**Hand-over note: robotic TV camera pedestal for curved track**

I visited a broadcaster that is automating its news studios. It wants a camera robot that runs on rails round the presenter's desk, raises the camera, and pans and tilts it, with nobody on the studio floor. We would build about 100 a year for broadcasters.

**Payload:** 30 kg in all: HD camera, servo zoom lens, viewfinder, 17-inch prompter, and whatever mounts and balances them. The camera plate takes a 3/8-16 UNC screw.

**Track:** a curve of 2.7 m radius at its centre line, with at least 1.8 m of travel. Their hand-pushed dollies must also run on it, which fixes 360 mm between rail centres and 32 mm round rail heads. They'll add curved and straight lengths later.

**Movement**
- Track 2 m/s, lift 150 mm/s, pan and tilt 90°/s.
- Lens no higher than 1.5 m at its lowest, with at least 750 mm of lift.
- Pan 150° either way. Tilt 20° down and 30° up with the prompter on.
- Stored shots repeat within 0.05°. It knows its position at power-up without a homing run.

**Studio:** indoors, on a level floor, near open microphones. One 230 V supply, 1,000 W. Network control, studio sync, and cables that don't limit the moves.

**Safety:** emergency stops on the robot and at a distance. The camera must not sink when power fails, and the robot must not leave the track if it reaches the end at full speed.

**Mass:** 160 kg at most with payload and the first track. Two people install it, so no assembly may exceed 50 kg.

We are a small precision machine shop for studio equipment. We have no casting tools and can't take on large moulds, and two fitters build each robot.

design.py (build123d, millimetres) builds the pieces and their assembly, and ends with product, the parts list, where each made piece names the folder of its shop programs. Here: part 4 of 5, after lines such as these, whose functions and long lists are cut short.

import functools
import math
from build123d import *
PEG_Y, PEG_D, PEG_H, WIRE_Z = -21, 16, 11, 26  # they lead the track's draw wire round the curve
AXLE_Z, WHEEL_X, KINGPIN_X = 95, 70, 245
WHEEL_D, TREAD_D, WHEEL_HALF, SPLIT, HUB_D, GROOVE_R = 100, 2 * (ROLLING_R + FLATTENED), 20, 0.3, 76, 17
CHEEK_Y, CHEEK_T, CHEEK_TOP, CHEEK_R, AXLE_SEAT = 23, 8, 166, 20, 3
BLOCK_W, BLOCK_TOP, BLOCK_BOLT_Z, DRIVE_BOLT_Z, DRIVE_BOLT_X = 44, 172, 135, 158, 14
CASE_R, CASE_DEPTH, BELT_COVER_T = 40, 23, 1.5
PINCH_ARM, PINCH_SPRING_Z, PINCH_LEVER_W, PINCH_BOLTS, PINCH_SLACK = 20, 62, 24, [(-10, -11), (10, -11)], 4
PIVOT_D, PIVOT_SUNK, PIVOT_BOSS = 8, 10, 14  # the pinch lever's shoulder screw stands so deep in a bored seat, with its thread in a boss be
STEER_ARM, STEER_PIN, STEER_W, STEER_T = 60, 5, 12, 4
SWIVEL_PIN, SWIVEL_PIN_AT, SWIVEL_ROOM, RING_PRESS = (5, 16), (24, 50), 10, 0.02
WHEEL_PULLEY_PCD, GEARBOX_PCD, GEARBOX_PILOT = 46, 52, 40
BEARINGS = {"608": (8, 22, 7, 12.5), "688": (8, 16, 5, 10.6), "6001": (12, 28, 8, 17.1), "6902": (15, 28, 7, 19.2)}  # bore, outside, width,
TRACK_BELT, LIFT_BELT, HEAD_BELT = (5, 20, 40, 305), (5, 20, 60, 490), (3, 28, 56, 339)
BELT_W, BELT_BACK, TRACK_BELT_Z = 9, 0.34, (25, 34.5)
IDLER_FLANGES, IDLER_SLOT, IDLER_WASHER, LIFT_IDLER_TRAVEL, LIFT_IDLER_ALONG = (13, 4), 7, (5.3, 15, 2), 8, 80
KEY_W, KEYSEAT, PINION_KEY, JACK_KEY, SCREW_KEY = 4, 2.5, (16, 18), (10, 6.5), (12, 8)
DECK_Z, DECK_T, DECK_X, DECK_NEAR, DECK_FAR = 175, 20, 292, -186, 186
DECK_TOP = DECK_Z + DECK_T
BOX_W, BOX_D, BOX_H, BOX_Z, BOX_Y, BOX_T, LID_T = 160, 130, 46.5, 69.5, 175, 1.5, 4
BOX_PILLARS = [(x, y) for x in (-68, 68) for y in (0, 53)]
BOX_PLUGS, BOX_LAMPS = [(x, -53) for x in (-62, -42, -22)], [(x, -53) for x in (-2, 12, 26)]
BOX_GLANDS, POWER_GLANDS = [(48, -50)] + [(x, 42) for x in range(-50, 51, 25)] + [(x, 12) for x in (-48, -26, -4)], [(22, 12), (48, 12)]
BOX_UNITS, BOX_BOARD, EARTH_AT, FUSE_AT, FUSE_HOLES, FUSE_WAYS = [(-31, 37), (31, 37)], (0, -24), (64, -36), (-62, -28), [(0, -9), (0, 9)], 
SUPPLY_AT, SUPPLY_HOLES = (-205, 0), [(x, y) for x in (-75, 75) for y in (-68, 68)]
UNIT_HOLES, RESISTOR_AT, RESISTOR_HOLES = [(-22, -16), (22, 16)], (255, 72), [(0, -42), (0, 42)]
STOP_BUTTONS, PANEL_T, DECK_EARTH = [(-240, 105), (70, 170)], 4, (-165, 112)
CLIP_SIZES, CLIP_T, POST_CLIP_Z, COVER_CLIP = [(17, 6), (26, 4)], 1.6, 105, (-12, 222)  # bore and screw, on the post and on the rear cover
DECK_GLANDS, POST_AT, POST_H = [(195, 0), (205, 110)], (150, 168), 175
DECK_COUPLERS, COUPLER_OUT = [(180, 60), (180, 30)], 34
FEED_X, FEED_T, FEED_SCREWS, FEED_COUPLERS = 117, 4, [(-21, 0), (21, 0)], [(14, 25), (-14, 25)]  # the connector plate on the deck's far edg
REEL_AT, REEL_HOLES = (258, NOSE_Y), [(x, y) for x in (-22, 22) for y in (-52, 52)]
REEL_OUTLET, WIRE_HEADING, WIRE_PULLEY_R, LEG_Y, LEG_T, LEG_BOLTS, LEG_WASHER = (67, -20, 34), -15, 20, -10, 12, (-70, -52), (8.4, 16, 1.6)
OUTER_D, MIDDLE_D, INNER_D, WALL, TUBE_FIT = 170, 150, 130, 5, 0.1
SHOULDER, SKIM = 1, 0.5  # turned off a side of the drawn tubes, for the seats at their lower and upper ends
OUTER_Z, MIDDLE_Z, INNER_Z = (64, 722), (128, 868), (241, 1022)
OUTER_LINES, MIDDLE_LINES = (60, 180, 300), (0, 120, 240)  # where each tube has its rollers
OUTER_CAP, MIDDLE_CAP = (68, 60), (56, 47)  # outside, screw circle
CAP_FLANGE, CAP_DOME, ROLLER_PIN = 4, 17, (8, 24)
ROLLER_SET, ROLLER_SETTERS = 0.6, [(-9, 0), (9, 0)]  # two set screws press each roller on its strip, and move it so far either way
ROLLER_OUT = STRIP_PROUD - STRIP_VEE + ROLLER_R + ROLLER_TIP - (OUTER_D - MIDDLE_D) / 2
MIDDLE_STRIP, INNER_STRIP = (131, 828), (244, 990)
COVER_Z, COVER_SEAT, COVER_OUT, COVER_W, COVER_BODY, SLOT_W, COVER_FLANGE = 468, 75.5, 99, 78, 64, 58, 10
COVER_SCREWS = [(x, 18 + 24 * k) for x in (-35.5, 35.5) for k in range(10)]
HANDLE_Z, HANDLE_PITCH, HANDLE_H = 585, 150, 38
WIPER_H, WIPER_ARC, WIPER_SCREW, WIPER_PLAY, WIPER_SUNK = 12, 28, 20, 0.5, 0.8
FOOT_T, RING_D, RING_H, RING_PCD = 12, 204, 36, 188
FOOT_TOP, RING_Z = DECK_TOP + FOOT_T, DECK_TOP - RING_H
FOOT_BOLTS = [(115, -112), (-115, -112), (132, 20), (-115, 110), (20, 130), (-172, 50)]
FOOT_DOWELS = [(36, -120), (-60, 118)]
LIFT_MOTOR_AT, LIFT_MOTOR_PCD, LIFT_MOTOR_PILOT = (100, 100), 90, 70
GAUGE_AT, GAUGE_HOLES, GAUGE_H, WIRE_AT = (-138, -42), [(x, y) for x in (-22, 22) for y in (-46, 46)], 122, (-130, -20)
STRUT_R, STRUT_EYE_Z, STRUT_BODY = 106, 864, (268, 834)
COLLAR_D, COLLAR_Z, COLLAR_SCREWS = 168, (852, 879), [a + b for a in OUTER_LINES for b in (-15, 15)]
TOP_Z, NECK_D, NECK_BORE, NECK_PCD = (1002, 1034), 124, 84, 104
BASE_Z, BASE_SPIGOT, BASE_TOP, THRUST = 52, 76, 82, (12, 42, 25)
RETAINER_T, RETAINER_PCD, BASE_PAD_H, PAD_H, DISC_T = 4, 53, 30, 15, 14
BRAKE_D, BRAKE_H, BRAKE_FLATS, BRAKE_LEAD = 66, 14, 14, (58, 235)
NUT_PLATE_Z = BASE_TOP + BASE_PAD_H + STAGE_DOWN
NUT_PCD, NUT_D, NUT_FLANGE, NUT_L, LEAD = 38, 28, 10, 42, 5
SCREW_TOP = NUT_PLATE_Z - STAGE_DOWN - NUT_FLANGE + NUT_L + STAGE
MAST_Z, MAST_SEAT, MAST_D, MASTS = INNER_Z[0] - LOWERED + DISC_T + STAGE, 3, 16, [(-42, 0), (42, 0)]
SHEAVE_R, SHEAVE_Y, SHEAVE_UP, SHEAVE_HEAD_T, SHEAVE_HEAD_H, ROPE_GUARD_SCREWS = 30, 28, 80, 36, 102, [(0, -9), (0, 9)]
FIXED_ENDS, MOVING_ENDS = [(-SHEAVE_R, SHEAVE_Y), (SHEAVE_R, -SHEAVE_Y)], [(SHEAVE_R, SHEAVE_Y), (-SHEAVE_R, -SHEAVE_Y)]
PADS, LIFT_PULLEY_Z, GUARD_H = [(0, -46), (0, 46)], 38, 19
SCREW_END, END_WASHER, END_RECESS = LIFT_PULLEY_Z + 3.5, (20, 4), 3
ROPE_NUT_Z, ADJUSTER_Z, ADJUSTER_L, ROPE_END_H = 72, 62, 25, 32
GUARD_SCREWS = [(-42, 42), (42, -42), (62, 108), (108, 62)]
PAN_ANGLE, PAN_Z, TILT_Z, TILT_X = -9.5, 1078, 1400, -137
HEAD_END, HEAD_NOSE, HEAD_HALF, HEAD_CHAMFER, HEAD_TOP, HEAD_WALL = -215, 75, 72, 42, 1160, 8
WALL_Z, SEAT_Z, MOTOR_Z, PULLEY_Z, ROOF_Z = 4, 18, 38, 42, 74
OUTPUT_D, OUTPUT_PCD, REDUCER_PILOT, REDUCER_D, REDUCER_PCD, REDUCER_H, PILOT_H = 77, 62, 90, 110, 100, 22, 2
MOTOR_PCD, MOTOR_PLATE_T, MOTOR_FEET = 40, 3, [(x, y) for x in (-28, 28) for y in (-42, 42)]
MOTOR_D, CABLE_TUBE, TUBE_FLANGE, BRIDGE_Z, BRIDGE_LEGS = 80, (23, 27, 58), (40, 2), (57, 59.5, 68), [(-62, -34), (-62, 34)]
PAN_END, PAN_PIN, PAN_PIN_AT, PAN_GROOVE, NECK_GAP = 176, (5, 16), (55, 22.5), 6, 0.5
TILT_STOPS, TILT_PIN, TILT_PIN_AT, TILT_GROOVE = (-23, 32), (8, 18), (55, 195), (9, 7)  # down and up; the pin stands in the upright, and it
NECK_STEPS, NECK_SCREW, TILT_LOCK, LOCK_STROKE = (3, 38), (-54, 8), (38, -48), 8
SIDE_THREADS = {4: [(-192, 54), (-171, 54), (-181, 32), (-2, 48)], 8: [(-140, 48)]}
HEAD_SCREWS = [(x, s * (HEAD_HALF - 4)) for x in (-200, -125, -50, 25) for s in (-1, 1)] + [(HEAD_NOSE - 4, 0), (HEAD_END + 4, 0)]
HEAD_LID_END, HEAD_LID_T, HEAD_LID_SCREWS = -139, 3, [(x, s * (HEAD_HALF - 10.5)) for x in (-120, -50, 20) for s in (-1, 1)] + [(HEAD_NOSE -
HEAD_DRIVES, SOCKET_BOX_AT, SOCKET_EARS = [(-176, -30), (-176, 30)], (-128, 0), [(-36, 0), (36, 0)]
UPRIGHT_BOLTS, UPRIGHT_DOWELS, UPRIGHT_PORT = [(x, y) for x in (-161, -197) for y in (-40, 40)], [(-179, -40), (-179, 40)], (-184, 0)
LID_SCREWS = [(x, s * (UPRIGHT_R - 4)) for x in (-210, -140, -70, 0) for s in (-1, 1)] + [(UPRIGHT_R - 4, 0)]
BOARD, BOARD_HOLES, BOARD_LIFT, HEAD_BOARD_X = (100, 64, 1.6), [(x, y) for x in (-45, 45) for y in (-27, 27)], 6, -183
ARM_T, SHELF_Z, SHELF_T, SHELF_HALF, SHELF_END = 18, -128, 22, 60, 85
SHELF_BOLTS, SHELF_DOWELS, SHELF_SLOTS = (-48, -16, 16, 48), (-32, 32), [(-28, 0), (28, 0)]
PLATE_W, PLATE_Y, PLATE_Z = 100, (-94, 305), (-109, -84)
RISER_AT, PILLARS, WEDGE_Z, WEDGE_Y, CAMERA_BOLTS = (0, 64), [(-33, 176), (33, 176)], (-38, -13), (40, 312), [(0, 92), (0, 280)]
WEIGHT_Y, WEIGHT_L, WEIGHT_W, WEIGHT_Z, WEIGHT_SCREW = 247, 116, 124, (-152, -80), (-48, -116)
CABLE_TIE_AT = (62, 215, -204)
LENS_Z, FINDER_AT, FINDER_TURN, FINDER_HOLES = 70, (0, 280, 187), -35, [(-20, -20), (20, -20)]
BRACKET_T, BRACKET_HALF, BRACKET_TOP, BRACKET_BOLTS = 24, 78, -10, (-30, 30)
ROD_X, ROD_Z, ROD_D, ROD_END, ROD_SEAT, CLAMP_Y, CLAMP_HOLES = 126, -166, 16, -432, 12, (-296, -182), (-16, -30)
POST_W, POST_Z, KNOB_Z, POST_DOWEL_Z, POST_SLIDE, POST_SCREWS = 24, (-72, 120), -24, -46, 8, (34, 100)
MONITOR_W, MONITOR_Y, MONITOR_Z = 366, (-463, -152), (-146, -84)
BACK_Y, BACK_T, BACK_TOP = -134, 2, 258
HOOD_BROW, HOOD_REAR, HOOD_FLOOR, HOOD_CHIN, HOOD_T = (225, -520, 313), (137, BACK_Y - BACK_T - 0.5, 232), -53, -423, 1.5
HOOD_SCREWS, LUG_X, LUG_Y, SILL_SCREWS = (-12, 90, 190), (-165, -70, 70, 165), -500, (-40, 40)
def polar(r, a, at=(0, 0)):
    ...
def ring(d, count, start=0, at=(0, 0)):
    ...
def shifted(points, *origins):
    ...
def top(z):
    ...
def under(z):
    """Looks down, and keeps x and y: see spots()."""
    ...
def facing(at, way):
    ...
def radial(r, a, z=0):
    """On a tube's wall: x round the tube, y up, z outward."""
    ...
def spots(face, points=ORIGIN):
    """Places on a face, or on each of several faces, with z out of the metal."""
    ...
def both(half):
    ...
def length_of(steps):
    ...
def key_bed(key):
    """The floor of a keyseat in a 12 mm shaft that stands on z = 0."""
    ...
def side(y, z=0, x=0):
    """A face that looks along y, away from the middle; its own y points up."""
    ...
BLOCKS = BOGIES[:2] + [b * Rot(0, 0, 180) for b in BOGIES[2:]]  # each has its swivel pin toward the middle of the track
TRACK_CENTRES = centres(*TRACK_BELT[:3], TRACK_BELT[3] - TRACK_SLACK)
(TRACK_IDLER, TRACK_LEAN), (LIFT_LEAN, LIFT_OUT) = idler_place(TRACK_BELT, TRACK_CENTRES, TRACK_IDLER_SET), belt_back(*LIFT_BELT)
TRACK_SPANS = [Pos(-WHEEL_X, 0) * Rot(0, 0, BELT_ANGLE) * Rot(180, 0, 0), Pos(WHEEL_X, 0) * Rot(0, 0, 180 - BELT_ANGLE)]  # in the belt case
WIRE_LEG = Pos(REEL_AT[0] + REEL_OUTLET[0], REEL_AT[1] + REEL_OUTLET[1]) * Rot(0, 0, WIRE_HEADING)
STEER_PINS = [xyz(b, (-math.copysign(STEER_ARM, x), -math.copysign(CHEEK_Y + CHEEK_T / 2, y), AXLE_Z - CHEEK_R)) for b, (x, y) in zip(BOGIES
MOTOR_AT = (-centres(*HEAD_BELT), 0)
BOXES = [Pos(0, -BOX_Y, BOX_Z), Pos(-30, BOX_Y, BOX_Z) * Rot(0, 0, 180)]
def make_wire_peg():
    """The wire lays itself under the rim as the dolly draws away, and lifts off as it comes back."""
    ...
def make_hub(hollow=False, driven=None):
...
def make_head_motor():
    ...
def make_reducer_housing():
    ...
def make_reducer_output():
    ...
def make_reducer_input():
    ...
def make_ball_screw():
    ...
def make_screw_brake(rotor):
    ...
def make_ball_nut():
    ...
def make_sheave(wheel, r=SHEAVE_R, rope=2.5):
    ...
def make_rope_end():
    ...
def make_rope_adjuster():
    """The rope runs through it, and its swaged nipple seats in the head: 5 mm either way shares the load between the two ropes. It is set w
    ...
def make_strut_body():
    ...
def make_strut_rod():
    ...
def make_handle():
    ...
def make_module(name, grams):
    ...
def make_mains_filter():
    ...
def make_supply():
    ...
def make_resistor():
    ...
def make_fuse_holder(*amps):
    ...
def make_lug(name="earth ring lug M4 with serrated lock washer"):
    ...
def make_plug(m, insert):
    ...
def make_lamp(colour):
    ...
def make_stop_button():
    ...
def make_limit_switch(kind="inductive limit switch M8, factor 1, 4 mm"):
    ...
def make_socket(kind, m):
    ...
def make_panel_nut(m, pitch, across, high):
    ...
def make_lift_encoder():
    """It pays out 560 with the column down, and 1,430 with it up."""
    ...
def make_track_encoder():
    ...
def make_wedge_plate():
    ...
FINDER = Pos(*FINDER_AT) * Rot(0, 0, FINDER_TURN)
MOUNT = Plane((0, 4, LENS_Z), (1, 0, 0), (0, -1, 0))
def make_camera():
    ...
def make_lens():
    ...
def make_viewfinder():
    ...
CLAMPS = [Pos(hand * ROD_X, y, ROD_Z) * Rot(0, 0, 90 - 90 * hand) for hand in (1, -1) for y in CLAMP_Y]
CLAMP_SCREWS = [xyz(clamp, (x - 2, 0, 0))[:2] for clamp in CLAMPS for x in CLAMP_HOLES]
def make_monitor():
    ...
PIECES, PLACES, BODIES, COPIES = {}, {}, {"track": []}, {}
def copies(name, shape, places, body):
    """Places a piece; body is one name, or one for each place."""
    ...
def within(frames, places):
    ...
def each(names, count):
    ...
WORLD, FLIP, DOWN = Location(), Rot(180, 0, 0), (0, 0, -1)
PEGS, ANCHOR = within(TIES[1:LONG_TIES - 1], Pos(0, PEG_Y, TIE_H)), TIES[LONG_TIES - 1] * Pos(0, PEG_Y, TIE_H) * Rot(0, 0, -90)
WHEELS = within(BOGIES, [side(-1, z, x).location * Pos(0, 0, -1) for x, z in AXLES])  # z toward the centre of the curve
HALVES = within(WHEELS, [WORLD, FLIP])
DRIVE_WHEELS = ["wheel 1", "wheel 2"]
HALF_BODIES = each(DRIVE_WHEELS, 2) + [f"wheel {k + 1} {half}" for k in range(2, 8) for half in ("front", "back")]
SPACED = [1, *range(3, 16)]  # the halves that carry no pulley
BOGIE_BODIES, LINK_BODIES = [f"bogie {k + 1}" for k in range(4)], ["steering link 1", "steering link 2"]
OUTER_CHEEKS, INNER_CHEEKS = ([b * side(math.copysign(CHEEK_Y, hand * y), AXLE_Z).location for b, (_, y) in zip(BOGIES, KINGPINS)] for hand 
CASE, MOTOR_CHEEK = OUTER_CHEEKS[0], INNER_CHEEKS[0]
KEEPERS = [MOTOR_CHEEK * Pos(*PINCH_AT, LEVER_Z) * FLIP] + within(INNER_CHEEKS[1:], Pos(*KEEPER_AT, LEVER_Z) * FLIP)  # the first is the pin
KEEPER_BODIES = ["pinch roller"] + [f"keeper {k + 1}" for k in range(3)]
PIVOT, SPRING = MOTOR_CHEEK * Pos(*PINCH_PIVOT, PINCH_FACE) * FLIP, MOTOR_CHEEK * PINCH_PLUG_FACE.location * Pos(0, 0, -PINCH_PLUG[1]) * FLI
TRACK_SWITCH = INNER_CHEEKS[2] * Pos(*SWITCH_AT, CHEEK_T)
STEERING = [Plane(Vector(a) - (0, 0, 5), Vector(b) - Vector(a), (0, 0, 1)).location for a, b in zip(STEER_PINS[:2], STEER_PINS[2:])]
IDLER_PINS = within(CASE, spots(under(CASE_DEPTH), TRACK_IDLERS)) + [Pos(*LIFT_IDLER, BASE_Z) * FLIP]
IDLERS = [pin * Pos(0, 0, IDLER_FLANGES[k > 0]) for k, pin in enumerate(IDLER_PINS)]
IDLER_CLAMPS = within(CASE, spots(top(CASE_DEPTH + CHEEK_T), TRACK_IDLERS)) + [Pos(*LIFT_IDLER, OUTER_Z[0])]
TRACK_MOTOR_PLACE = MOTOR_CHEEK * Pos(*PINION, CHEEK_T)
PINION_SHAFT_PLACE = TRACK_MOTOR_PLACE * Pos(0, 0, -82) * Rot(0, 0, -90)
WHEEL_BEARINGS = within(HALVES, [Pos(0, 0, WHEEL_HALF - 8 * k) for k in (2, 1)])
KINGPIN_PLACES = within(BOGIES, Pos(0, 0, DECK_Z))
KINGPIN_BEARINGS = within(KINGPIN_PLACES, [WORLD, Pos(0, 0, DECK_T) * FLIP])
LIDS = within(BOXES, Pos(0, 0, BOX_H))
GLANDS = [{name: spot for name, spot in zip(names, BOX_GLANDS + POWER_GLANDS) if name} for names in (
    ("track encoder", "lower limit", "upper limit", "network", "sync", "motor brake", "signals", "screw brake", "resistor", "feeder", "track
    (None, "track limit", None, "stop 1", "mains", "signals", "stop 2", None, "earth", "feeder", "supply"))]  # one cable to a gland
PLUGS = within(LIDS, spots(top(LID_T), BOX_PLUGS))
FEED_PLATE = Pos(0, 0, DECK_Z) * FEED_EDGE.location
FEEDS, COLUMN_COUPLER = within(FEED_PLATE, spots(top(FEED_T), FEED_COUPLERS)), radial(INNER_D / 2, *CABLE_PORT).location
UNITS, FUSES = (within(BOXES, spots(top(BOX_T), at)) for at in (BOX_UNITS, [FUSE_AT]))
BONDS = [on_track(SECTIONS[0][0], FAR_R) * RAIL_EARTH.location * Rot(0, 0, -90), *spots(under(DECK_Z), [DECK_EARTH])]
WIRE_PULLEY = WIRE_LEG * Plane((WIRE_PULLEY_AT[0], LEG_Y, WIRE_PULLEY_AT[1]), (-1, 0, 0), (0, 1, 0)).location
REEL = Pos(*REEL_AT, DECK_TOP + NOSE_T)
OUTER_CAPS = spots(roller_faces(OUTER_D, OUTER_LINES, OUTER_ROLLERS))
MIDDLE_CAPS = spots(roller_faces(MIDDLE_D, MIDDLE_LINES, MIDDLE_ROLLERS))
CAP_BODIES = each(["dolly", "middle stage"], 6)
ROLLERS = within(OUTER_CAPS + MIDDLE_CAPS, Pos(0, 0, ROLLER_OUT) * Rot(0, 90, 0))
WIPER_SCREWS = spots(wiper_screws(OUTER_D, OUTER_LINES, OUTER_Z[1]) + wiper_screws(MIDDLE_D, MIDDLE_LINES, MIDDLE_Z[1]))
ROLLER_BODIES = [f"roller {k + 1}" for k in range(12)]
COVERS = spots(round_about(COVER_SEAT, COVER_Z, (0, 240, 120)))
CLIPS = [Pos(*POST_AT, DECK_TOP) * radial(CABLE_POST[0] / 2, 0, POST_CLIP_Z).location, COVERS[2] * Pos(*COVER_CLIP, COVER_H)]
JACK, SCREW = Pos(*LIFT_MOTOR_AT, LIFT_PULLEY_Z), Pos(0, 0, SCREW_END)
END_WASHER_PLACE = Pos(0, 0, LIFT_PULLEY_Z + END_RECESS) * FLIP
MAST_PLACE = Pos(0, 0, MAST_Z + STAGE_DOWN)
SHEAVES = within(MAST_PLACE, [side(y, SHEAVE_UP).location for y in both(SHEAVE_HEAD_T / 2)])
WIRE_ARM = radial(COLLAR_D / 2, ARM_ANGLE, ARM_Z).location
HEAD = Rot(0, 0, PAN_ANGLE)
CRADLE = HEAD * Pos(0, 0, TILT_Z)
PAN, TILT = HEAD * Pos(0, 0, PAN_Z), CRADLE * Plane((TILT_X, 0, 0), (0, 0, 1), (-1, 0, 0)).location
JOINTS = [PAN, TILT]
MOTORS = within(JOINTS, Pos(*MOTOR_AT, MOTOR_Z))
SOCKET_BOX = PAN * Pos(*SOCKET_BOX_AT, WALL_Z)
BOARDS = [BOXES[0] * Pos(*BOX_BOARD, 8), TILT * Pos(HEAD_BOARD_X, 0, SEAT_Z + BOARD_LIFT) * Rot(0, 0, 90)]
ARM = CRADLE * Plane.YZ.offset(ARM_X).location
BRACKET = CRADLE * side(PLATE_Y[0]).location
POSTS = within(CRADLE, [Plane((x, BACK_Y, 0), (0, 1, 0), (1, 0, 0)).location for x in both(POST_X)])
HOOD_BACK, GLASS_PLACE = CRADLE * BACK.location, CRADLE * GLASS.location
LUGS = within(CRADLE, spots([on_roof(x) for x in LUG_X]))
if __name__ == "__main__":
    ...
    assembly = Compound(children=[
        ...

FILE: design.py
        *copies("Wire peg", make_wire_peg(), PEGS, "track"),  # Wire peg
        *copies("Peg screw", flat_screw(4, 20), within(PEGS, Pos(0, 0, PEG_H)), "track"),  # Peg screw
        *copies("Wire eyelet", make_lug("crimped eyelet M4 for a draw wire"), ANCHOR, "track"),  # Wire eyelet
        *copies("Bonding lug", make_lug(), BONDS, ["track", "dolly"]),  # Bonding lug
        *copies("Eyelet screw", button_screw(4, 10), within([ANCHOR] + BONDS, Pos(0, 0, 1.6)), ["track", "track", "dolly"]),  # Eyelet screw

        *copies("Drive hub", make_hub(True, "front"), HALVES[:4:2], DRIVE_WHEELS),  # Drive hub
        *copies("Drive back hub", make_hub(True, "back"), HALVES[1:4:2], DRIVE_WHEELS),  # Drive back hub
        *copies("Flared hub", make_hub(True), HALVES[4:8], HALF_BODIES[4:8]),  # Flared hub
        *copies("Wheel hub", make_hub(), HALVES[8:], HALF_BODIES[8:]),  # Wheel hub
        *copies("Hollow tyre", make_tyre(True), HALVES[:8], HALF_BODIES[:8]),  # Hollow tyre
        *copies("Flat tyre", make_tyre(False), HALVES[8:], HALF_BODIES[8:]),  # Flat tyre
        *copies("Wheel bearing outer", make_bearing("6001", True), WHEEL_BEARINGS, each(HALF_BODIES, 2)),  # Wheel bearing outer
        *copies("Wheel bearing inner", make_bearing("6001", False), WHEEL_BEARINGS, each(BOGIE_BODIES, 8)),  # Wheel bearing inner
        *copies("Drive axle", make_axle(True), WHEELS[:2], "bogie 1"),  # Drive axle
        *copies("Axle", make_axle(), WHEELS[2:], each(BOGIE_BODIES[1:], 2)),  # Axle
        *copies("Wheel spacer", make_spacer(*WHEEL_SPACER), [HALVES[k] * Pos(0, 0, WHEEL_HALF) for k in SPACED], [BOGIE_BODIES[k // 4] for k in SPACED]),  # Wheel spacer
        *copies("Pulley spacer", make_spacer(*PULLEY_SPACER), within(WHEELS[:2], Pos(0, 0, WHEEL_HALF)), "bogie 1"),  # Pulley spacer
        *copies("Wheel pulley", make_wheel_pulley(), within(WHEELS[:2], Pos(0, 0, WHEEL_HALF)), DRIVE_WHEELS),  # Wheel pulley
        *copies("Wheel pulley screw", cap_screw(4, 45), within(WHEELS[:2], spots(top(WHEEL_HALF + 16), ring(WHEEL_PULLEY_PCD, 4))), each(DRIVE_WHEELS, 4)),  # Wheel pulley screw
        *copies("Bogie cheek", make_cheek(), OUTER_CHEEKS[1:], BOGIE_BODIES[1:]),  # Bogie cheek
        *copies("Inner cheek", make_cheek(True), INNER_CHEEKS[1:], BOGIE_BODIES[1:]),  # Inner cheek
        *copies("Motor cheek", make_cheek(True, True), MOTOR_CHEEK, "bogie 1"),  # Motor cheek
        *copies("Belt cover", make_belt_cover(), CASE, "bogie 1"),  # Belt cover
        *copies("Belt case", make_belt_case(), CASE, "bogie 1"),  # Belt case
        *copies("Drive block", make_bogie_block(True), KINGPIN_PLACES[0], "bogie 1"),  # Drive block
        *copies("Bogie block", make_bogie_block(), within(BLOCKS[1:], Pos(0, 0, DECK_Z)), BOGIE_BODIES[1:]),  # Bogie block
        *copies("Axle screw", button_screw(6, 16), within([cheek for pair in zip([CASE * Pos(0, 0, CASE_DEPTH)] + OUTER_CHEEKS[1:], INNER_CHEEKS) for cheek in pair], spots(top(CHEEK_T), AXLE_SPOTS)), each(BOGIE_BODIES, 4)),  # Axle screw
        *copies("Cheek screw", button_screw(6, 18), within(OUTER_CHEEKS[1:] + INNER_CHEEKS[1:], Pos(0, BLOCK_BOLT_Z - AXLE_Z, CHEEK_T)), 2 * BOGIE_BODIES[1:]),  # Cheek screw
        *copies("Keeper stud", make_cam_follower(False), KEEPERS, ["pinch lever"] + BOGIE_BODIES[1:]),  # Keeper stud
        *copies("Keeper roller", make_cam_follower(True), KEEPERS, KEEPER_BODIES),  # Keeper roller
        *copies("Keeper spacer", make_spacer(*KEEPER_SPACER), within(KEEPERS[1:], FLIP), BOGIE_BODIES[1:]),  # Keeper spacer
        *copies("Keeper nut", make_nut(6), within(INNER_CHEEKS[1:], Pos(*KEEPER_AT, CHEEK_T)), BOGIE_BODIES[1:]),  # Keeper nut
        *copies("Pinch bracket", make_pinch_bracket(), MOTOR_CHEEK, "bogie 1"),  # Pinch bracket
        *copies("Pinch bracket screw", cap_screw(6, 32), within(MOTOR_CHEEK, spots(top(PINCH_BACK), PINCH_BOLTS)), "bogie 1"),  # Pinch bracket screw
        *copies("Pinch lever", make_pinch_lever(), MOTOR_CHEEK, "pinch lever"),  # Pinch lever
        *copies("Pinch pivot", make_shoulder_screw(PIVOT_D, PIVOT_SUNK + PINCH_LEVER_W + 1, 6), PIVOT * Pos(0, 0, -PIVOT_SUNK), "bogie 1"),  # Pinch pivot
        *copies("Pinch spring", make_pinch_spring(), SPRING, "bogie 1"),  # Pinch spring
        *copies("Pinch plug", make_screw_plug(), MOTOR_CHEEK * PINCH_PLUG_FACE.location, "bogie 1"),  # Pinch plug
        *copies("Track limit switch", make_limit_switch("magnetic limit switch M8, opening contact, 40 mm"), TRACK_SWITCH, "bogie 3"),  # Track limit switch
        *copies("Steering link", make_steering_link(), STEERING, LINK_BODIES),  # Steering link
        *copies("Steering pin", make_shoulder_screw(STEER_PIN, STEER_T + 1, 4), [Pos(*p) * FLIP for p in STEER_PINS], BOGIE_BODIES),  # Steering pin
        *copies("Motor cheek screw", button_screw(5, 20), within(MOTOR_CHEEK, spots(top(CHEEK_T), DRIVE_BOLTS)), "bogie 1"),  # Motor cheek screw
        *copies("Belt case screw", button_screw(5, 40), within(CASE, spots(top(CASE_DEPTH + CHEEK_T), DRIVE_BOLTS)), "bogie 1"),  # Belt case screw
        *copies("Track motor", make_track_motor(), TRACK_MOTOR_PLACE, "bogie 1"),  # Track motor
        *copies("Track motor shaft", make_motor_shaft(SOCKET_D, 35, TRACK_MOTOR), TRACK_MOTOR_PLACE * Rot(0, 0, -90), "track pinion"),  # Track motor shaft
        *copies("Gearbox screw", flat_screw(4, 16), within(MOTOR_CHEEK, spots(under(0), ring(GEARBOX_PCD, 4, 45, PINION))), "bogie 1"),  # Gearbox screw
        *copies("Pinion shaft", make_socket_shaft(False), PINION_SHAFT_PLACE, "track pinion"),  # Pinion shaft
        *copies("Pinion key", make_key(PINION_KEY[0]), PINION_SHAFT_PLACE * key_bed(PINION_KEY).location, "track pinion"),  # Pinion key
        *copies("Track pinion", make_pulley(*TRACK_BELT[:2], 23, 12, 12, True), PINION_SHAFT_PLACE * Pos(0, 0, 6), "track pinion"),  # Track pinion
        *copies("Pinion bearing outer", make_bearing("688", True), PINION_SHAFT_PLACE, "bogie 1"),  # Pinion bearing outer
        *copies("Pinion bearing inner", make_bearing("688", False), PINION_SHAFT_PLACE, "track pinion"),  # Pinion bearing inner
        *copies("Track belt", make_belt(*TRACK_BELT, TRACK_CENTRES, TRACK_IDLER), [CASE * Pos(0, 0, z + BELT_W / 2 - CHEEK_Y) * span for span, z in zip(TRACK_SPANS, TRACK_BELT_Z)], "bogie 1"),  # Track belt
        *copies("Long idler pin", make_idler_pin(IDLER_FLANGES[0]), IDLER_PINS[0], "bogie 1"),  # Long idler pin
        *copies("Short idler pin", make_idler_pin(IDLER_FLANGES[1]), IDLER_PINS[1:], ["bogie 1", "dolly"]),  # Short idler pin
        *copies("Idler inner", make_bearing("608", False), IDLERS, ["bogie 1", "bogie 1", "dolly"]),  # Idler inner
        *copies("Idler outer", make_bearing("608", True), IDLERS, ["track idler 1", "track idler 2", "lift idler"]),  # Idler outer
        *copies("Idler washer", make_washer("thick washer DIN 7349 M5", *IDLER_WASHER), IDLER_CLAMPS, ["bogie 1", "bogie 1", "dolly"]),  # Idler washer
        *copies("Track idler screw", button_screw(5, 16), within(IDLER_CLAMPS[:2], Pos(0, 0, IDLER_WASHER[2])), "bogie 1"),  # Track idler screw
        *copies("Lift idler screw", cap_screw(5, 20), IDLER_CLAMPS[2] * Pos(0, 0, IDLER_WASHER[2]), "dolly"),  # Lift idler screw
        *copies("Kingpin", make_kingpin(), KINGPIN_PLACES, BOGIE_BODIES),  # Kingpin
        *copies("Swivel pin", make_dowel(*SWIVEL_PIN), within(BLOCKS, Pos(*polar(*SWIVEL_PIN_AT), BLOCK_TOP - 8)), BOGIE_BODIES),  # Swivel pin
        *copies("Kingpin bearing outer", make_kingpin_bearing(True), KINGPIN_BEARINGS, "dolly"),  # Kingpin bearing outer
        *copies("Kingpin bearing inner", make_kingpin_bearing(False), KINGPIN_BEARINGS, each(BOGIE_BODIES, 2)),  # Kingpin bearing inner
        *copies("Kingpin spacer", make_spacer(*KINGPIN_SPACER), within(KINGPIN_PLACES, Pos(0, 0, BEARINGS["6902"][2])), BOGIE_BODIES),  # Kingpin spacer
        *copies("Pivot cap", make_pivot_cap(), within(KINGPIN_PLACES, Pos(0, 0, DECK_T)), BOGIE_BODIES),  # Pivot cap
        *copies("Pivot nut", make_dome_nut(), within(KINGPIN_PLACES, Pos(0, 0, CAP_TOP)), BOGIE_BODIES),  # Pivot nut

        *copies("Deck", make_deck(), Pos(0, 0, DECK_Z), "dolly"),  # Deck
        *copies("Box tray", make_box_tray(), BOXES, "dolly"),  # Box tray
        *copies("Box lid", make_box_lid(), LIDS, "dolly"),  # Box lid
        *copies("Box spacer", make_hex_spacer(5, round(BOX_H - BOX_T)), within(BOXES, spots(top(BOX_T), BOX_PILLARS)), "dolly"),  # Box spacer
        *copies("Tray screw", button_screw(5, 10), spots(under(BOX_Z), BOX_HANGERS), "dolly"),  # Tray screw
        *copies("Box hanger", make_pillar(5, round(DECK_Z - BOX_Z - BOX_H - LID_T)), spots(top(BOX_Z + BOX_H + LID_T), BOX_HANGERS), "dolly"),  # Box hanger
        *copies("Box screw", cap_screw(5, 30), spots(top(DECK_TOP), BOX_HANGERS), "dolly"),  # Box screw
        *copies("Board standoff", make_standoff(), within(BOXES, spots(top(0), BOX_STANDOFFS)), "dolly"),  # Board standoff
        *copies("Control board", make_control_board(), BOARDS, ["dolly", "head"]),  # Control board
        *copies("Mains filter", make_mains_filter(), BOXES[1] * Pos(*BOX_BOARD, 8), "dolly"),  # Mains filter
        *copies("Board screw", cap_screw(3, 6), within([BOARDS[0], BOXES[1] * Pos(*BOX_BOARD, 8), BOARDS[1]], spots(top(BOARD[2]), BOARD_HOLES)), each(["dolly", "dolly", "head"], 4)),  # Board screw
        *copies("Dolly drive", make_module("servo drive 48 V, 12 A, 25 A peak, CAN, with braking chopper", 140), UNITS[:2], "dolly"),  # Dolly drive
        *copies("Safety relay", make_module("two-channel safety relay 48 V, with instant and delayed contacts", 120), UNITS[2], "dolly"),  # Safety relay
        *copies("Contactor", make_module("DC contactor 60 A, coil 48 V", 190), UNITS[3], "dolly"),  # Contactor
        *copies("Module screw", button_screw(3, 8), within(UNITS, spots(under(-BOX_T), UNIT_HOLES)), "dolly"),  # Module screw
        *copies("Dolly fuse", make_fuse_holder(15, 15), FUSES[0], "dolly"),  # Dolly fuse
        *copies("Head fuse", make_fuse_holder(10, 3), FUSES[1], "dolly"),  # Head fuse
        *copies("Fuse screw", button_screw(3, 8), within(FUSES, spots(under(-BOX_T), FUSE_HOLES)), "dolly"),  # Fuse screw
        *copies("Earth stud", button_screw(4, 10), within(BOXES, spots(under(0), [EARTH_AT])), "dolly"),  # Earth stud
        *copies("Earth lug", make_lug(), within(BOXES, Pos(*EARTH_AT, BOX_T)), "dolly"),  # Earth lug
        *copies("Earth nut", make_nut(), within(BOXES, Pos(*EARTH_AT, BOX_T + 1.6)), "dolly"),  # Earth nut
        *copies("Box plug", make_plug(12, "63 V, 4 A signal insert"), PLUGS[:2] + PLUGS[4:5], "dolly"),  # Box plug
        *copies("Mains plug", make_plug(12, "S-coded mains inlet, 250 V, 12 A, earth leading"), PLUGS[3], "dolly"),  # Mains plug
        *copies("Power plug", make_plug(17, "63 V, 26 A power contacts and signal contacts"), PLUGS[2::3], "dolly"),  # Power plug
        *copies("Green lamp", make_lamp("green"), within(LIDS, spots(top(LID_T), BOX_LAMPS[1:2])), "dolly"),  # Green lamp
        *copies("Red lamp", make_lamp("red"), within(LIDS, spots(top(LID_T), BOX_LAMPS[::2])), "dolly"),  # Red lamp
        *copies("Box gland", make_gland(12), [lid * Pos(*spot, LID_T) for lid, used in zip(LIDS, GLANDS) for spot in BOX_GLANDS if spot in used.values()], "dolly"),  # Box gland
        *copies("Blanking plug", make_blanking_plug(), [LIDS[1] * Pos(*spot, LID_T) for spot in BOX_GLANDS if spot not in GLANDS[1].values()], "dolly"),  # Blanking plug
        *copies("Power gland", make_gland(16), within(LIDS, spots(top(LID_T), POWER_GLANDS)), "dolly"),  # Power gland
        *copies("Power supply", make_supply(), Pos(*SUPPLY_AT, DECK_Z), "dolly"),  # Power supply
        *copies("Braking resistor", make_resistor(), Pos(*RESISTOR_AT, DECK_Z), "dolly"),  # Braking resistor
        *copies("Supply screw", cap_screw(5, 12), spots(under(DECK_Z - 3), shifted(SUPPLY_HOLES, SUPPLY_AT) + shifted(RESISTOR_HOLES, RESISTOR_AT)), "dolly"),  # Supply screw
        *copies("Stop button", make_stop_button(), spots(top(DECK_TOP), STOP_BUTTONS), "dolly"),  # Stop button
        *copies("Button nut", make_panel_nut(22, 1.5, 27, 6), spots(under(DECK_TOP - PANEL_T), STOP_BUTTONS), "dolly"),  # Button nut
        *copies("Deck gland", make_gland(16), spots(top(DECK_TOP), DECK_GLANDS), "dolly"),  # Deck gland
        *copies("Network coupler", make_cable_coupler("Ethernet", 16, 1.5, DECK_T, 12), Pos(*DECK_COUPLERS[0], DECK_TOP), "dolly"),  # Network coupler
        *copies("Sync coupler", make_cable_coupler("BNC 75 ohm", 16, 1.5, DECK_T, 12), Pos(*DECK_COUPLERS[1], DECK_TOP), "dolly"),  # Sync coupler
        *copies("Connector plate", make_connector_plate(), FEED_PLATE, "dolly"),  # Connector plate
        *copies("Connector plate screw", button_screw(5, 14), within(FEED_PLATE, spots(top(FEED_T), FEED_SCREWS)), "dolly"),  # Connector plate screw
        *copies("Triax coupler", make_cable_coupler("triax", 20, 1, FEED_T, 22), FEEDS[0], "dolly"),  # Triax coupler
        *copies("Prompter coupler", make_cable_coupler("video and 24 V", 20, 1, FEED_T, 22), FEEDS[1], "dolly"),  # Prompter coupler
        *copies("Cable post", make_tapped_rod(*CABLE_POST), Pos(*POST_AT, DECK_TOP), "dolly"),  # Cable post
        *copies("Post screw", cap_screw(8, 35), spots(under(DECK_Z), [POST_AT]), "dolly"),  # Post screw
        *copies("Post clip", make_cable_clip(*CLIP_SIZES[0]), CLIPS[0], "dolly"),  # Post clip
        *copies("Post clip screw", button_screw(6, 14), CLIPS[0] * Pos(0, 0, CLIP_T), "dolly"),  # Post clip screw
        *copies("Cable clip", make_cable_clip(*CLIP_SIZES[1]), CLIPS[1], "dolly"),  # Cable clip
        *copies("Clip screw", button_screw(4, 6), CLIPS[1] * Pos(0, 0, CLIP_T), "dolly"),  # Clip screw
        *copies("Nose guard", make_nose_guard(), NOSE, "dolly"),  # Nose guard
        *copies("Track encoder", make_track_encoder(), REEL, "dolly"),  # Track encoder
        *copies("Wire leg", make_wire_leg(), WIRE_LEG, "dolly"),  # Wire leg
        *copies("Leg screw", cap_screw(5, 20), within(WIRE_LEG, spots(under(DECK_Z - 10), [(x, LEG_Y - LEG_T / 2) for x in LEG_BOLTS])), "dolly"),  # Leg screw
        *copies("Wire pulley hub", make_sheave(False, WIRE_PULLEY_R, 0.8), WIRE_PULLEY, "dolly"),  # Wire pulley hub
        *copies("Wire pulley", make_sheave(True, WIRE_PULLEY_R, 0.8), WIRE_PULLEY, "wire pulley"),  # Wire pulley
        *copies("Wire pulley screw", cap_screw(8, 40), WIRE_PULLEY * Pos(0, 0, 15), "dolly"),  # Wire pulley screw
        *copies("Wire pulley washer", make_washer("ISO7089 M8", *LEG_WASHER), WIRE_PULLEY * Pos(0, 0, -LEG_T) * FLIP, "dolly"),  # Wire pulley washer
        *copies("Wire pulley nut", make_nut(8), WIRE_PULLEY * Pos(0, 0, -LEG_T - LEG_WASHER[2]) * FLIP, "dolly"),  # Wire pulley nut
        *copies("Encoder screw", cap_screw(5, 14), within(REEL, spots(top(4), REEL_HOLES)) + spots(top(FOOT_TOP + 4), shifted(GAUGE_HOLES, GAUGE_AT)), "dolly"),  # Encoder screw

        *copies("Foot plate", make_foot_plate(), Pos(0, 0, DECK_TOP), "dolly"),  # Foot plate
        *copies("Foot bolt", cap_screw(8, 30), spots(top(FOOT_TOP), FOOT_BOLTS), "dolly"),  # Foot bolt
        *copies("Foot dowel", make_dowel(8, 24), spots(top(FOOT_TOP - 26), FOOT_DOWELS), "dolly"),  # Foot dowel
        *copies("Foot ring", make_foot_ring(), Pos(0, 0, RING_Z), "dolly"),  # Foot ring

        *copies("Ring bolt", cap_screw(6, 25), spots(top(FOOT_TOP), ring(RING_PCD, 6)), "dolly"),  # Ring bolt
        *copies("Ring screw", flat_screw(5, 22), spots(round_about(RING_D / 2, RING_Z + RING_H / 2)), "dolly"),  # Ring screw
        *copies("Outer tube", make_outer_tube(), Pos(0, 0, OUTER_Z[0]), "dolly"),  # Outer tube
        *copies("Middle tube", make_middle_tube(), Pos(0, 0, MIDDLE_Z[0]), "middle stage"),  # Middle tube
        *copies("Inner tube", make_inner_tube(), Pos(0, 0, INNER_Z[0]), "top stage"),  # Inner tube
        *copies("Middle strip", make_guide_strip(MIDDLE_STRIP), spots(strip_beds(MIDDLE_D, OUTER_LINES, MIDDLE_STRIP[0])), "middle stage"),  # Middle strip
        *copies("Inner strip", make_guide_strip(INNER_STRIP), spots(strip_beds(INNER_D, MIDDLE_LINES, INNER_STRIP[0])), "top stage"),  # Inner strip
        *copies("Outer roller cap", make_roller_cap(OUTER_CAP, OUTER_D), OUTER_CAPS, "dolly"),  # Outer roller cap
        *copies("Middle roller cap", make_roller_cap(MIDDLE_CAP, MIDDLE_D), MIDDLE_CAPS, "middle stage"),  # Middle roller cap
        *copies("Roller pin", make_dowel(*ROLLER_PIN), within(ROLLERS, Pos(0, 0, -ROLLER_PIN[1] / 2)), CAP_BODIES),  # Roller pin
        *copies("Roller inner", make_guide_roller(False), ROLLERS, CAP_BODIES),  # Roller inner
        *copies("Roller outer", make_guide_roller(True), ROLLERS, ROLLER_BODIES),  # Roller outer
        *copies("Short cap screw", button_screw(3, 10), within(OUTER_CAPS, spots(top(CAP_FLANGE), cap_screws(OUTER_CAP)[:4])) + within(MIDDLE_CAPS, spots(top(CAP_FLANGE), cap_screws(MIDDLE_CAP)[:4])), each(CAP_BODIES, 4)),  # Short cap screw
        *copies("Long cap screw", button_screw(3, 14), within(OUTER_CAPS, spots(top(CAP_FLANGE), cap_screws(OUTER_CAP)[4:])), "dolly"),  # Long cap screw
        *copies("Medium cap screw", button_screw(3, 12), within(MIDDLE_CAPS, spots(top(CAP_FLANGE), cap_screws(MIDDLE_CAP)[4:])), "middle stage"),  # Medium cap screw
        *copies("Roller set screw", set_screw(4, 8), within(OUTER_CAPS + MIDDLE_CAPS, spots(top(ROLLER_OUT + ROLLER_PIN[0] / 2 + 8), ROLLER_SETTERS)), each(CAP_BODIES, 2)),  # Roller set screw
        *copies("Handle cover", make_slot_cover(), COVERS[:2], "dolly"),  # Handle cover
        *copies("Slot cover", make_slot_cover(False), COVERS[2], "dolly"),  # Slot cover
        *copies("Cover screw", cap_screw(3, 14), within(COVERS, spots(top(COVER_FLANGE), COVER_SCREWS)), "dolly"),  # Cover screw
        *copies("Handle", make_handle(), within(COVERS[:2], Pos(0, HANDLE_Z - COVER_Z, COVER_H)), "dolly"),  # Handle
        *copies("Handle screw", flat_screw(6, 14), within(COVERS[:2], spots(under(COVER_H - 5), HANDLE_HOLES)), "dolly"),  # Handle screw
        *copies("Outer wiper", make_wiper(OUTER_D - 2 * WALL), [Rot(0, 0, a) * Pos(0, 0, OUTER_Z[1] - WIPER_H) for a in OUTER_LINES], "dolly"),  # Outer wiper
        *copies("Middle wiper", make_wiper(MIDDLE_D - 2 * WALL), [Rot(0, 0, a) * Pos(0, 0, MIDDLE_Z[1] - WIPER_H) for a in MIDDLE_LINES], "middle stage"),  # Middle wiper
        *copies("Wiper insert", make_insert(), within(WIPER_SCREWS, Pos(0, 0, -WALL - 0.05)), CAP_BODIES),  # Wiper insert
        *copies("Wiper screw", flat_screw(3, 8), within(WIPER_SCREWS, Pos(0, 0, -WIPER_SUNK)), CAP_BODIES),  # Wiper screw
        *copies("Tube screw", flat_screw(4, 12), spots(round_about(OUTER_D / 2 - SHOULDER, (OUTER_Z[0] + BASE_SPIGOT) / 2) + round_about(MIDDLE_D / 2, NUT_PLATE_Z + DISC_T / 2) + round_about(INNER_D / 2, INNER_Z[0] + DISC_T / 2)), each(["dolly", "middle stage", "top stage"], 6)),  # Tube screw
        *copies("Limit switch", make_limit_switch(), spots(LIMIT_FACES), "dolly"),  # Limit switch
        *copies("Column coupler", make_cable_coupler("hybrid triax, video, 48 V and CAN", 25, 1.5, WALL + 1, 22), COLUMN_COUPLER, "top stage"),  # Column coupler
        *copies("Collar", make_collar(), Pos(0, 0, COLLAR_Z[0]), "middle stage"),  # Collar
        *copies("Collar screw", flat_screw(5, 14), spots(round_about(COLLAR_D / 2, MIDDLE_Z[1] - WIPER_H / 2, COLLAR_SCREWS)), "middle stage"),  # Collar screw
        *copies("Strut body", make_strut_body(), Pos(0, -STRUT_R, STRUT_EYE_Z), "middle stage"),  # Strut body
        *copies("Strut rod", make_strut_rod(), Pos(0, -STRUT_R, FOOT_TOP), "dolly"),  # Strut rod
        *copies("Strut spacer", make_spacer(*STRUT_SPACER), radial(COLLAR_D / 2, 270, STRUT_EYE_Z).location, "middle stage"),  # Strut spacer
        *copies("Strut screw", cap_screw(6, 35), radial(STRUT_R + 5, 270, STRUT_EYE_Z).location, "middle stage"),  # Strut screw
        *copies("Top plate", make_top_plate(), Pos(0, 0, TOP_Z[0]), "top stage"),  # Top plate
        *copies("Top plate screw", flat_screw(5, 25), spots(round_about(COLLAR_D / 2, (TOP_Z[0] + INNER_Z[1]) / 2)), "top stage"),  # Top plate screw
        *copies("Wire arm", make_wire_arm(), WIRE_ARM, "top stage"),  # Wire arm
        *copies("Arm stud", set_screw(6, 20), WIRE_ARM * Pos(0, 0, 10), "top stage"),  # Arm stud
        *copies("Wire screw", cap_screw(4, 25), WIRE_ARM * Pos(0, 7.5, ARM_REACH) * Rot(-90, 0, 0), "top stage"),  # Wire screw
        *copies("Lift encoder", make_lift_encoder(), Pos(*GAUGE_AT, FOOT_TOP), "dolly"),  # Lift encoder
        *copies("Lift motor", make_lift_motor(), Pos(*LIFT_MOTOR_AT, FOOT_TOP), "dolly"),  # Lift motor
        *copies("Lift motor shaft", make_motor_shaft(SOCKET_D, 35, LIFT_MOTOR), Pos(*LIFT_MOTOR_AT, FOOT_TOP), "jackshaft"),  # Lift motor shaft
        *copies("Lift motor screw", cap_screw(6, 20), spots(top(FOOT_TOP + 10), ring(LIFT_MOTOR_PCD, 4, 45, LIFT_MOTOR_AT)), "dolly"),  # Lift motor screw
        *copies("Jackshaft", make_socket_shaft(True), JACK, "jackshaft"),  # Jackshaft
        *copies("Jackshaft bearing outer", make_bearing("6001", True), Pos(*LIFT_MOTOR_AT, OUTER_Z[0] - 8), "dolly"),  # Jackshaft bearing outer
        *copies("Jackshaft bearing inner", make_bearing("6001", False), Pos(*LIFT_MOTOR_AT, OUTER_Z[0] - 8), "jackshaft"),  # Jackshaft bearing inner
        *copies("Socket screw", set_screw(5, 5), [place * radial(12, 90, length_of(steps) - SOCKET_SCREW).location for place, steps in ((PINION_SHAFT_PLACE, PINION_SHAFT), (JACK, JACKSHAFT))], ["track pinion", "jackshaft"]),  # Socket screw
        *copies("Jackshaft key", make_key(JACK_KEY[0]), JACK * key_bed(JACK_KEY).location, "jackshaft"),  # Jackshaft key
        *copies("Lift pinion", make_pulley(*LIFT_BELT[:2], 13, 12, 6.5, True), JACK, "jackshaft"),  # Lift pinion
        *copies("Pinion screw", set_screw(4, 5), [place * key_bed(key).offset(KEY_W + 5).location for place, key in ((PINION_SHAFT_PLACE, PINION_KEY), (JACK, JACK_KEY))], ["track pinion", "jackshaft"]),  # Pinion screw
        *copies("Ball screw key", make_key(SCREW_KEY[0]), SCREW * key_bed(SCREW_KEY).location, "ball screw"),  # Ball screw key
        *copies("Lift pulley", make_lift_pulley(), Pos(0, 0, LIFT_PULLEY_Z), "ball screw"),  # Lift pulley
        *copies("End washer", make_end_washer(), END_WASHER_PLACE, "ball screw"),  # End washer
        *copies("End screw", flat_screw(5, 16, "10.9"), END_WASHER_PLACE * Pos(0, 0, END_WASHER[1]), "ball screw"),  # End screw
        *copies("Lift belt", make_belt(*LIFT_BELT), Pos(0, 0, LIFT_PULLEY_Z + 2 + BELT_W / 2) * Rot(0, 0, 45), "dolly"),  # Lift belt
        *copies("Belt guard", make_belt_guard(), Pos(0, 0, BASE_Z - GUARD_H), "dolly"),  # Belt guard
        *copies("Guard screw", cap_screw(4, 20), spots(under(BASE_Z - GUARD_H + 6), GUARD_SCREWS), "dolly"),  # Guard screw
        *copies("Column base", make_column_base(), Pos(0, 0, BASE_Z), "dolly"),  # Column base
        *copies("Thrust bearing outer", make_thrust_bearing(True), Pos(0, 0, BASE_TOP - THRUST[2]), "dolly"),  # Thrust bearing outer
        *copies("Thrust bearing inner", make_thrust_bearing(False), Pos(0, 0, BASE_TOP - THRUST[2]), "ball screw"),  # Thrust bearing inner
        *copies("Retainer", make_retainer(), Pos(0, 0, BASE_TOP), "dolly"),  # Retainer
        *copies("Screw brake", make_screw_brake(False), Pos(0, 0, BASE_TOP + RETAINER_T), "dolly"),  # Screw brake
        *copies("Screw brake rotor", make_screw_brake(True), Pos(0, 0, BASE_TOP + RETAINER_T), "ball screw"),  # Screw brake rotor
        *copies("Retainer screw", cap_screw(4, 22), spots(top(BASE_TOP + RETAINER_T + BRAKE_H - 4), ring(RETAINER_PCD, 4)), "dolly"),  # Retainer screw
        *copies("Ball screw", make_ball_screw(), SCREW, "ball screw"),  # Ball screw
        *copies("Ball nut", make_ball_nut(), Pos(0, 0, NUT_PLATE_Z), "middle stage"),  # Ball nut
        *copies("Stop washer", make_spacer(*STOP_WASHER), Pos(0, 0, SCREW_TOP), "ball screw"),  # Stop washer
        *copies("Stop screw", cap_screw(8, 20), Pos(0, 0, SCREW_TOP + STOP_WASHER[2]), "ball screw"),  # Stop screw
        *copies("Nut plate", make_nut_plate(), Pos(0, 0, NUT_PLATE_Z), "middle stage"),  # Nut plate
        *copies("Ball nut screw", cap_screw(5, 22), spots(top(NUT_PLATE_Z + DISC_T), ring(NUT_PCD, 4, 45)), "middle stage"),  # Ball nut screw
        *copies("Base pad", make_buffer(20, BASE_PAD_H), spots(top(BASE_TOP), PADS), "dolly"),  # Base pad
        *copies("Lift pad", make_buffer(20, PAD_H), spots(top(NUT_PLATE_Z + DISC_T), PADS), "middle stage"),  # Lift pad
        *copies("Mast rod", make_mast_rod(), spots(top(NUT_PLATE_Z + DISC_T - MAST_SEAT), MASTS), "middle stage"),  # Mast rod
        *copies("Mast foot screw", cap_screw(8, 25), spots(under(NUT_PLATE_Z), MASTS), "middle stage"),  # Mast foot screw
        *copies("Sheave head", make_sheave_head(), MAST_PLACE, "middle stage"),  # Sheave head
        *copies("Mast head screw", cap_screw(8, 30), within(MAST_PLACE, spots(top(20), MASTS)), "middle stage"),  # Mast head screw
        *copies("Sheave hub", make_sheave(False), SHEAVES, "middle stage"),  # Sheave hub
        *copies("Sheave", make_sheave(True), SHEAVES, ["sheave 1", "sheave 2"]),  # Sheave
        *copies("Sheave screw", cap_screw(8, 30), within(SHEAVES, Pos(0, 0, 15)), "middle stage"),  # Sheave screw
        *copies("Rope guard", make_rope_guard(), MAST_PLACE, "middle stage"),  # Rope guard
        *copies("Rope guard screw", cap_screw(4, 16), within(MAST_PLACE, spots(top(SHEAVE_UP + SHEAVE_R), ROPE_GUARD_SCREWS)), "middle stage"),  # Rope guard screw
        *copies("Rope plate", make_rope_plate(), Pos(0, 0, INNER_Z[0]), "top stage"),  # Rope plate
        *copies("Rope end", make_rope_end(), spots(top(INNER_Z[0] + DISC_T), MOVING_ENDS), "top stage"),  # Rope end
        *copies("Rope adjuster", make_rope_adjuster(), spots(under(ADJUSTER_Z), FIXED_ENDS), "dolly"),  # Rope adjuster
        *copies("Rope nut", make_lock_nut(), spots(under(ROPE_NUT_Z), FIXED_ENDS), "dolly"),  # Rope nut

        *copies("Neck", make_neck(), Pos(0, 0, TOP_Z[1]), "top stage"),  # Neck
        *copies("Neck bolt", cap_screw(8, 30), spots(under(INNER_Z[1]), ring(NECK_PCD, 4, 45)), "top stage"),  # Neck bolt
        *copies("Neck screw", button_screw(4, 6), Pos(0, 0, TOP_Z[1]) * radial(NECK_D / 2, *NECK_SCREW).location, "top stage"),  # Neck screw
        *copies("Pan stop pin", make_dowel(*PAN_PIN, True), PAN * Pos(*polar(*PAN_PIN_AT), WALL_Z + 10 - PAN_PIN[1]), "head"),  # Pan stop pin
        *copies("Reducer housing", make_reducer_housing(), JOINTS, "head"),  # Reducer housing
        *copies("Reducer output", make_reducer_output(), [Pos(0, 0, PAN_Z), TILT], ["top stage", "cradle"]),  # Reducer output
        *copies("Reducer input", make_reducer_input(), JOINTS, ["pan input", "tilt input"]),  # Reducer input
        *copies("Reducer screw", cap_screw(4, 30), within(JOINTS, spots(top(SEAT_Z + REDUCER_H), ring(REDUCER_PCD, 8))), "head"),  # Reducer screw
        *copies("Output screw", cap_screw(5, 20), within([Pos(0, 0, PAN_Z), TILT], spots(under(-10), ring(OUTPUT_PCD, 8))), each(["top stage", "cradle"], 8)),  # Output screw
        *copies("Cable tube", make_cable_tube(), [Pos(0, 0, PAN_Z), TILT], ["top stage", "cradle"]),  # Cable tube
        *copies("Cable bridge", make_cable_bridge(), JOINTS, "head"),  # Cable bridge
        *copies("Bridge screw", cap_screw(4, 50), within(JOINTS, spots(top(BRIDGE_Z[1]), BRIDGE_LEGS)), "head"),  # Bridge screw
        *copies("Head motor", make_head_motor(), within(MOTORS, FLIP), "head"),  # Head motor
        *copies("Head motor shaft", make_motor_shaft(8, 17, HEAD_MOTOR), within(MOTORS, FLIP), ["pan rotor", "tilt rotor"]),  # Head motor shaft
        *copies("Motor plate", make_motor_plate(), MOTORS, "head"),  # Motor plate
        *copies("Head motor screw", button_screw(4, 8), within(MOTORS, spots(top(MOTOR_PLATE_T), ring(MOTOR_PCD, 4, 45))), "head"),  # Head motor screw
        *copies("Motor spacer", make_tube_spacer(4, MOTOR_Z - SEAT_Z), within(MOTORS, spots(top(SEAT_Z - MOTOR_Z), MOTOR_FEET)), "head"),  # Motor spacer
        *copies("Motor plate screw", cap_screw(4, 30), within(MOTORS, spots(top(MOTOR_PLATE_T), MOTOR_FEET)), "head"),  # Motor plate screw
        *copies("Head pinion", make_pulley(*HEAD_BELT[:2], 13, 8, 6.5), within(JOINTS, Pos(*MOTOR_AT, PULLEY_Z)), ["pan rotor", "tilt rotor"]),  # Head pinion
        *copies("Head pulley", make_pulley(*HEAD_BELT[:3:2], 13, 38, 6.5), within(JOINTS, Pos(0, 0, PULLEY_Z)), ["pan input", "tilt input"]),  # Head pulley
        *copies("Head belt", make_belt(*HEAD_BELT), within(JOINTS, Pos(0, 0, PULLEY_Z + 2 + BELT_W / 2) * Rot(0, 0, 180)), "head"),  # Head belt
        *copies("Pulley screw", set_screw(4, 6), [PLACES[name] * radial(flat + 6, 0, 6.5).location for piece_name, flat in (("Head pinion", 3), ("Head pulley", 18)) for name in COPIES[piece_name]], ["pan rotor", "tilt rotor", "pan input", "tilt input"]),  # Pulley screw
        *copies("Head plate", make_head_plate(), PAN, "head"),  # Head plate
        *copies("Head housing", make_head_housing(), PAN, "head"),  # Head housing
        *copies("Housing screw", cap_screw(3, 20), within(PAN, spots(under(WALL_Z + 3), HEAD_SCREWS)), "head"),  # Housing screw
        *copies("Side screw", set_screw(4, 6), within(PAN, spots(side(-HEAD_HALF), SIDE_THREADS[4])), "head"),  # Side screw
        *copies("Side plug", set_screw(8, 8), within(PAN, spots(side(-HEAD_HALF), SIDE_THREADS[8])), "head"),  # Side plug
        *copies("Head lid", make_head_lid(), HEAD * Pos(0, 0, HEAD_TOP - HEAD_LID_T), "head"),  # Head lid
        *copies("Head lid screw", flat_screw(3, 8), within(HEAD, spots(top(HEAD_TOP), HEAD_LID_SCREWS)), "head"),  # Head lid screw
        *copies("Head drive", make_module("servo drive 48 V, 6 A, 10 A peak, CAN, logic supply 12-60 V", 110), within(PAN, [Pos(*p, SEAT_Z) * Rot(0, 0, 90) for p in HEAD_DRIVES]), "head"),  # Head drive
        *copies("Head drive screw", cap_screw(3, 16), within(PAN, spots(under(WALL_Z + 3), HEAD_DRIVE_HOLES)), "head"),  # Head drive screw
        *copies("Socket box", make_socket_box(), SOCKET_BOX, "head"),  # Socket box
        *copies("Socket box screw", button_screw(4, 10), within(SOCKET_BOX, spots(under(-4), SOCKET_EARS)), "head"),  # Socket box screw
        *copies("Network socket", make_socket("RJ-45", SOCKET_THREADS[0]), within(SOCKET_BOX, spots(SOCKET_WALL, SOCKET_SPOTS[:1])), "head"),  # Network socket
        *copies("Sync socket", make_socket("BNC 75 ohm", SOCKET_THREADS[1]), within(SOCKET_BOX, spots(SOCKET_WALL, SOCKET_SPOTS[1:])), "head"),  # Sync socket
        *copies("Network nut", make_panel_nut(SOCKET_THREADS[0], 1, 24, 3), within(SOCKET_BOX, spots(SOCKET_WALL.offset(-6), SOCKET_SPOTS[:1])), "head"),  # Network nut
        *copies("Sync nut", make_panel_nut(SOCKET_THREADS[1], 1, 17, 3), within(SOCKET_BOX, spots(SOCKET_WALL.offset(-6), SOCKET_SPOTS[1:])), "head"),  # Sync nut
        *copies("Upright", make_upright(), TILT, "head"),  # Upright
        *copies("Tilt stop pin", make_dowel(*TILT_PIN, True), TILT * Pos(*polar(*TILT_PIN_AT), WALL_Z + 10 - TILT_PIN[1]), "head"),  # Tilt stop pin
        *copies("Upright bolt", cap_screw(8, 22), within(PAN, spots(under(ROOF_Z), UPRIGHT_BOLTS)), "head"),  # Upright bolt
        *copies("Upright dowel", make_dowel(6, 16), within(PAN, spots(top(ROOF_Z), UPRIGHT_DOWELS)), "head"),  # Upright dowel
        *copies("Board pillar", make_pillar(3, BOARD_LIFT), within(TILT, spots(top(SEAT_Z), HEAD_BOARD_HOLES)), "head"),  # Board pillar
        *copies("Upright lid", make_upright_lid(), TILT * Pos(0, 0, ROOF_Z), "head"),  # Upright lid
        *copies("Lid screw", button_screw(3, 10), within(TILT, spots(top(ROOF_Z + 3), LID_SCREWS)), "head"),  # Lid screw

        *copies("Cradle arm", make_cradle_arm(), ARM, "cradle"),  # Cradle arm
        *copies("Tilt lock", make_plunger(False), ARM * Pos(*TILT_LOCK), "cradle"),  # Tilt lock
        *copies("Tilt lock pin", make_plunger(True), ARM * Pos(*TILT_LOCK), "lock pin"),  # Tilt lock pin
        *copies("Cradle shelf", make_cradle_shelf(), CRADLE, "cradle"),  # Cradle shelf
        *copies("Shelf bolt", cap_screw(6, 30), within(ARM, spots(under(7 - ARM_T), [(u, SHELF_MID) for u in SHELF_BOLTS])), "cradle"),  # Shelf bolt
        *copies("Shelf dowel", make_dowel(6, 20), within(ARM, spots(top(-9), [(u, SHELF_MID) for u in SHELF_DOWELS])), "cradle"),  # Shelf dowel
        *copies("Balance plate", make_balance_plate(), CRADLE, "cradle"),  # Balance plate
        *copies("Balance screw", cap_screw(8, 30), within(CRADLE, spots(under(SHELF_Z), SHELF_SLOTS)), "cradle"),  # Balance screw
        *copies("Front riser", make_riser(*FRONT_RISER), CRADLE * Pos(*RISER_AT, PLATE_Z[1]), "cradle"),  # Front riser
        *copies("Rear riser", make_riser(*REAR_RISER), within(CRADLE, spots(top(PLATE_Z[1]), PILLARS)), "cradle"),  # Rear riser
        *copies("Camera screw", make_camera_screw(), within(CRADLE, spots(under(PLATE_Z[0] + 11), [RISER_AT])), "cradle"),  # Camera screw
        *copies("Riser screw", cap_screw(6, 70), within(CRADLE, spots(under(PLATE_Z[0] + 12), PILLARS)), "cradle"),  # Riser screw
        *copies("Counterweight", make_counterweight(), CRADLE * Pos(0, WEIGHT_Y), "cradle"),  # Counterweight
        *copies("Weight knob", make_knob(36, 8, 40), CRADLE * Pos(0, WEIGHT_Y, PLATE_Z[1]), "cradle"),  # Weight knob
        *copies("Weight end knob", make_knob(22, 5, 10), within(CRADLE * Pos(0, WEIGHT_Y), spots(side(WEIGHT_L / 2), [WEIGHT_SCREW])), "cradle"),  # Weight end knob
        *copies("Cable tie", make_cable_tie(), CRADLE * Pos(*CABLE_TIE_AT) * Rot(-90, 0, 0), "cradle"),  # Cable tie
        *copies("Wedge plate", make_wedge_plate(), CRADLE, "cradle"),  # Wedge plate
        *copies("Wedge screw", cap_screw(6, 25), within(CRADLE, spots(under(WEDGE_Z[0] + 10), CAMERA_BOLTS)), "cradle"),  # Wedge screw
        *copies("Camera", make_camera(), CRADLE, "cradle"),  # Camera
        *copies("Lens", make_lens(), CRADLE * MOUNT.location, "cradle"),  # Lens
        *copies("Viewfinder", make_viewfinder(), CRADLE * FINDER, "cradle"),  # Viewfinder
        *copies("Viewfinder screw", cap_screw(5, 14), within(CRADLE * FINDER, spots(top(6), FINDER_HOLES)), "cradle"),  # Viewfinder screw
        *copies("Prompter bracket", make_prompter_bracket(), BRACKET, "cradle"),  # Prompter bracket
        *copies("Bracket bolt", cap_screw(8, 30), within(BRACKET, spots(top(BRACKET_T - 9), [(x, PLATE_MID) for x in BRACKET_BOLTS])), "cradle"),  # Bracket bolt
        *copies("Monitor rod", make_tapped_rod(*MONITOR_ROD), within(BRACKET, spots(top(BRACKET_T - ROD_SEAT), [(x, ROD_Z) for x in both(ROD_X)])), "cradle"),  # Monitor rod
        *copies("Rod screw", button_screw(8, 30), within(BRACKET, spots(under(0), [(x, ROD_Z) for x in both(ROD_X)])), "cradle"),  # Rod screw
        *copies("Rod end screw", button_screw(8, 12), [PLACES[rod] * Pos(0, 0, MONITOR_ROD[1]) for rod in COPIES["Monitor rod"]] + [Pos(*POST_AT, DECK_TOP + POST_H)], ["cradle", "cradle", "dolly"]),  # Rod end screw
        *copies("Rod clamp", make_rod_clamp(), within(CRADLE, CLAMPS), "cradle"),  # Rod clamp
        *copies("Clamp knob", make_knob(16, 5, 8), within(within(CRADLE, CLAMPS), facing((ROD_D / 2 + 8, 0, 0), (1, 0, 0)).location), "cradle"),  # Clamp knob
        *copies("Clamp screw", cap_screw(4, 18), within(CRADLE, spots(under(MONITOR_Z[0] - 10), CLAMP_SCREWS)), "cradle"),  # Clamp screw
        *copies("Monitor", make_monitor(), CRADLE, "cradle"),  # Monitor
        *copies("Hood post", make_hood_post(), POSTS, "cradle"),  # Hood post
        *copies("Post dowel", make_dowel(8, 24), within(BRACKET, [facing((x, POST_DOWEL_Z, BRACKET_T / 2), (x, 0, 0)).location for x in both(BRACKET_HALF - 12)]), "cradle"),  # Post dowel
        *copies("Post knob", make_knob(36, 8, 38), within(CRADLE, [facing((x, PLATE_Y[0] - BRACKET_T / 2, KNOB_Z), (x, 0, 0)).location for x in both(BRACKET_HALF + POST_W)]), "cradle"),  # Post knob
        *copies("Hood back", make_hood_back(), HOOD_BACK, "cradle"),  # Hood back
        *copies("Hood post screw", button_screw(5, 12), within(HOOD_BACK, spots(top(BACK_T), [(x, z) for x in both(POST_X) for z in POST_SCREWS])), "cradle"),  # Hood post screw
        *copies("Hood roof", make_hood_roof(), CRADLE * ROOF.location, "cradle"),  # Hood roof
        *copies("Hood side", make_hood_side(), within(CRADLE, spots(HOOD_SIDES)), "cradle"),  # Hood side
        *copies("Hood screw", button_screw(4, 8), within(CRADLE, spots(HOOD_FASTENERS[-1] + HOOD_FASTENERS[1])), "cradle"),  # Hood screw
        *copies("Hood nut", make_nut(), within(within(CRADLE, spots(HOOD_FASTENERS[-1] + HOOD_FASTENERS[1])), Pos(0, 0, -HOOD_T - BACK_T) * FLIP), "cradle"),  # Hood nut
        *copies("Brow bar", make_brow_bar(), CRADLE, "cradle"),  # Brow bar
        *copies("Sill bar", make_sill_bar(), CRADLE, "cradle"),  # Sill bar
        *copies("Sill screw", button_screw(4, 10), within(HOOD_BACK, spots(under(0), [(x, SILL_Z) for x in SILL_SCREWS])), "cradle"),  # Sill screw
        *copies("Hood lug", make_hood_lug(), LUGS, "cradle"),  # Hood lug
        *copies("Lug screw", cap_screw(4, 10), within(LUGS, Pos(0, 0, 4)), "cradle"),  # Lug screw
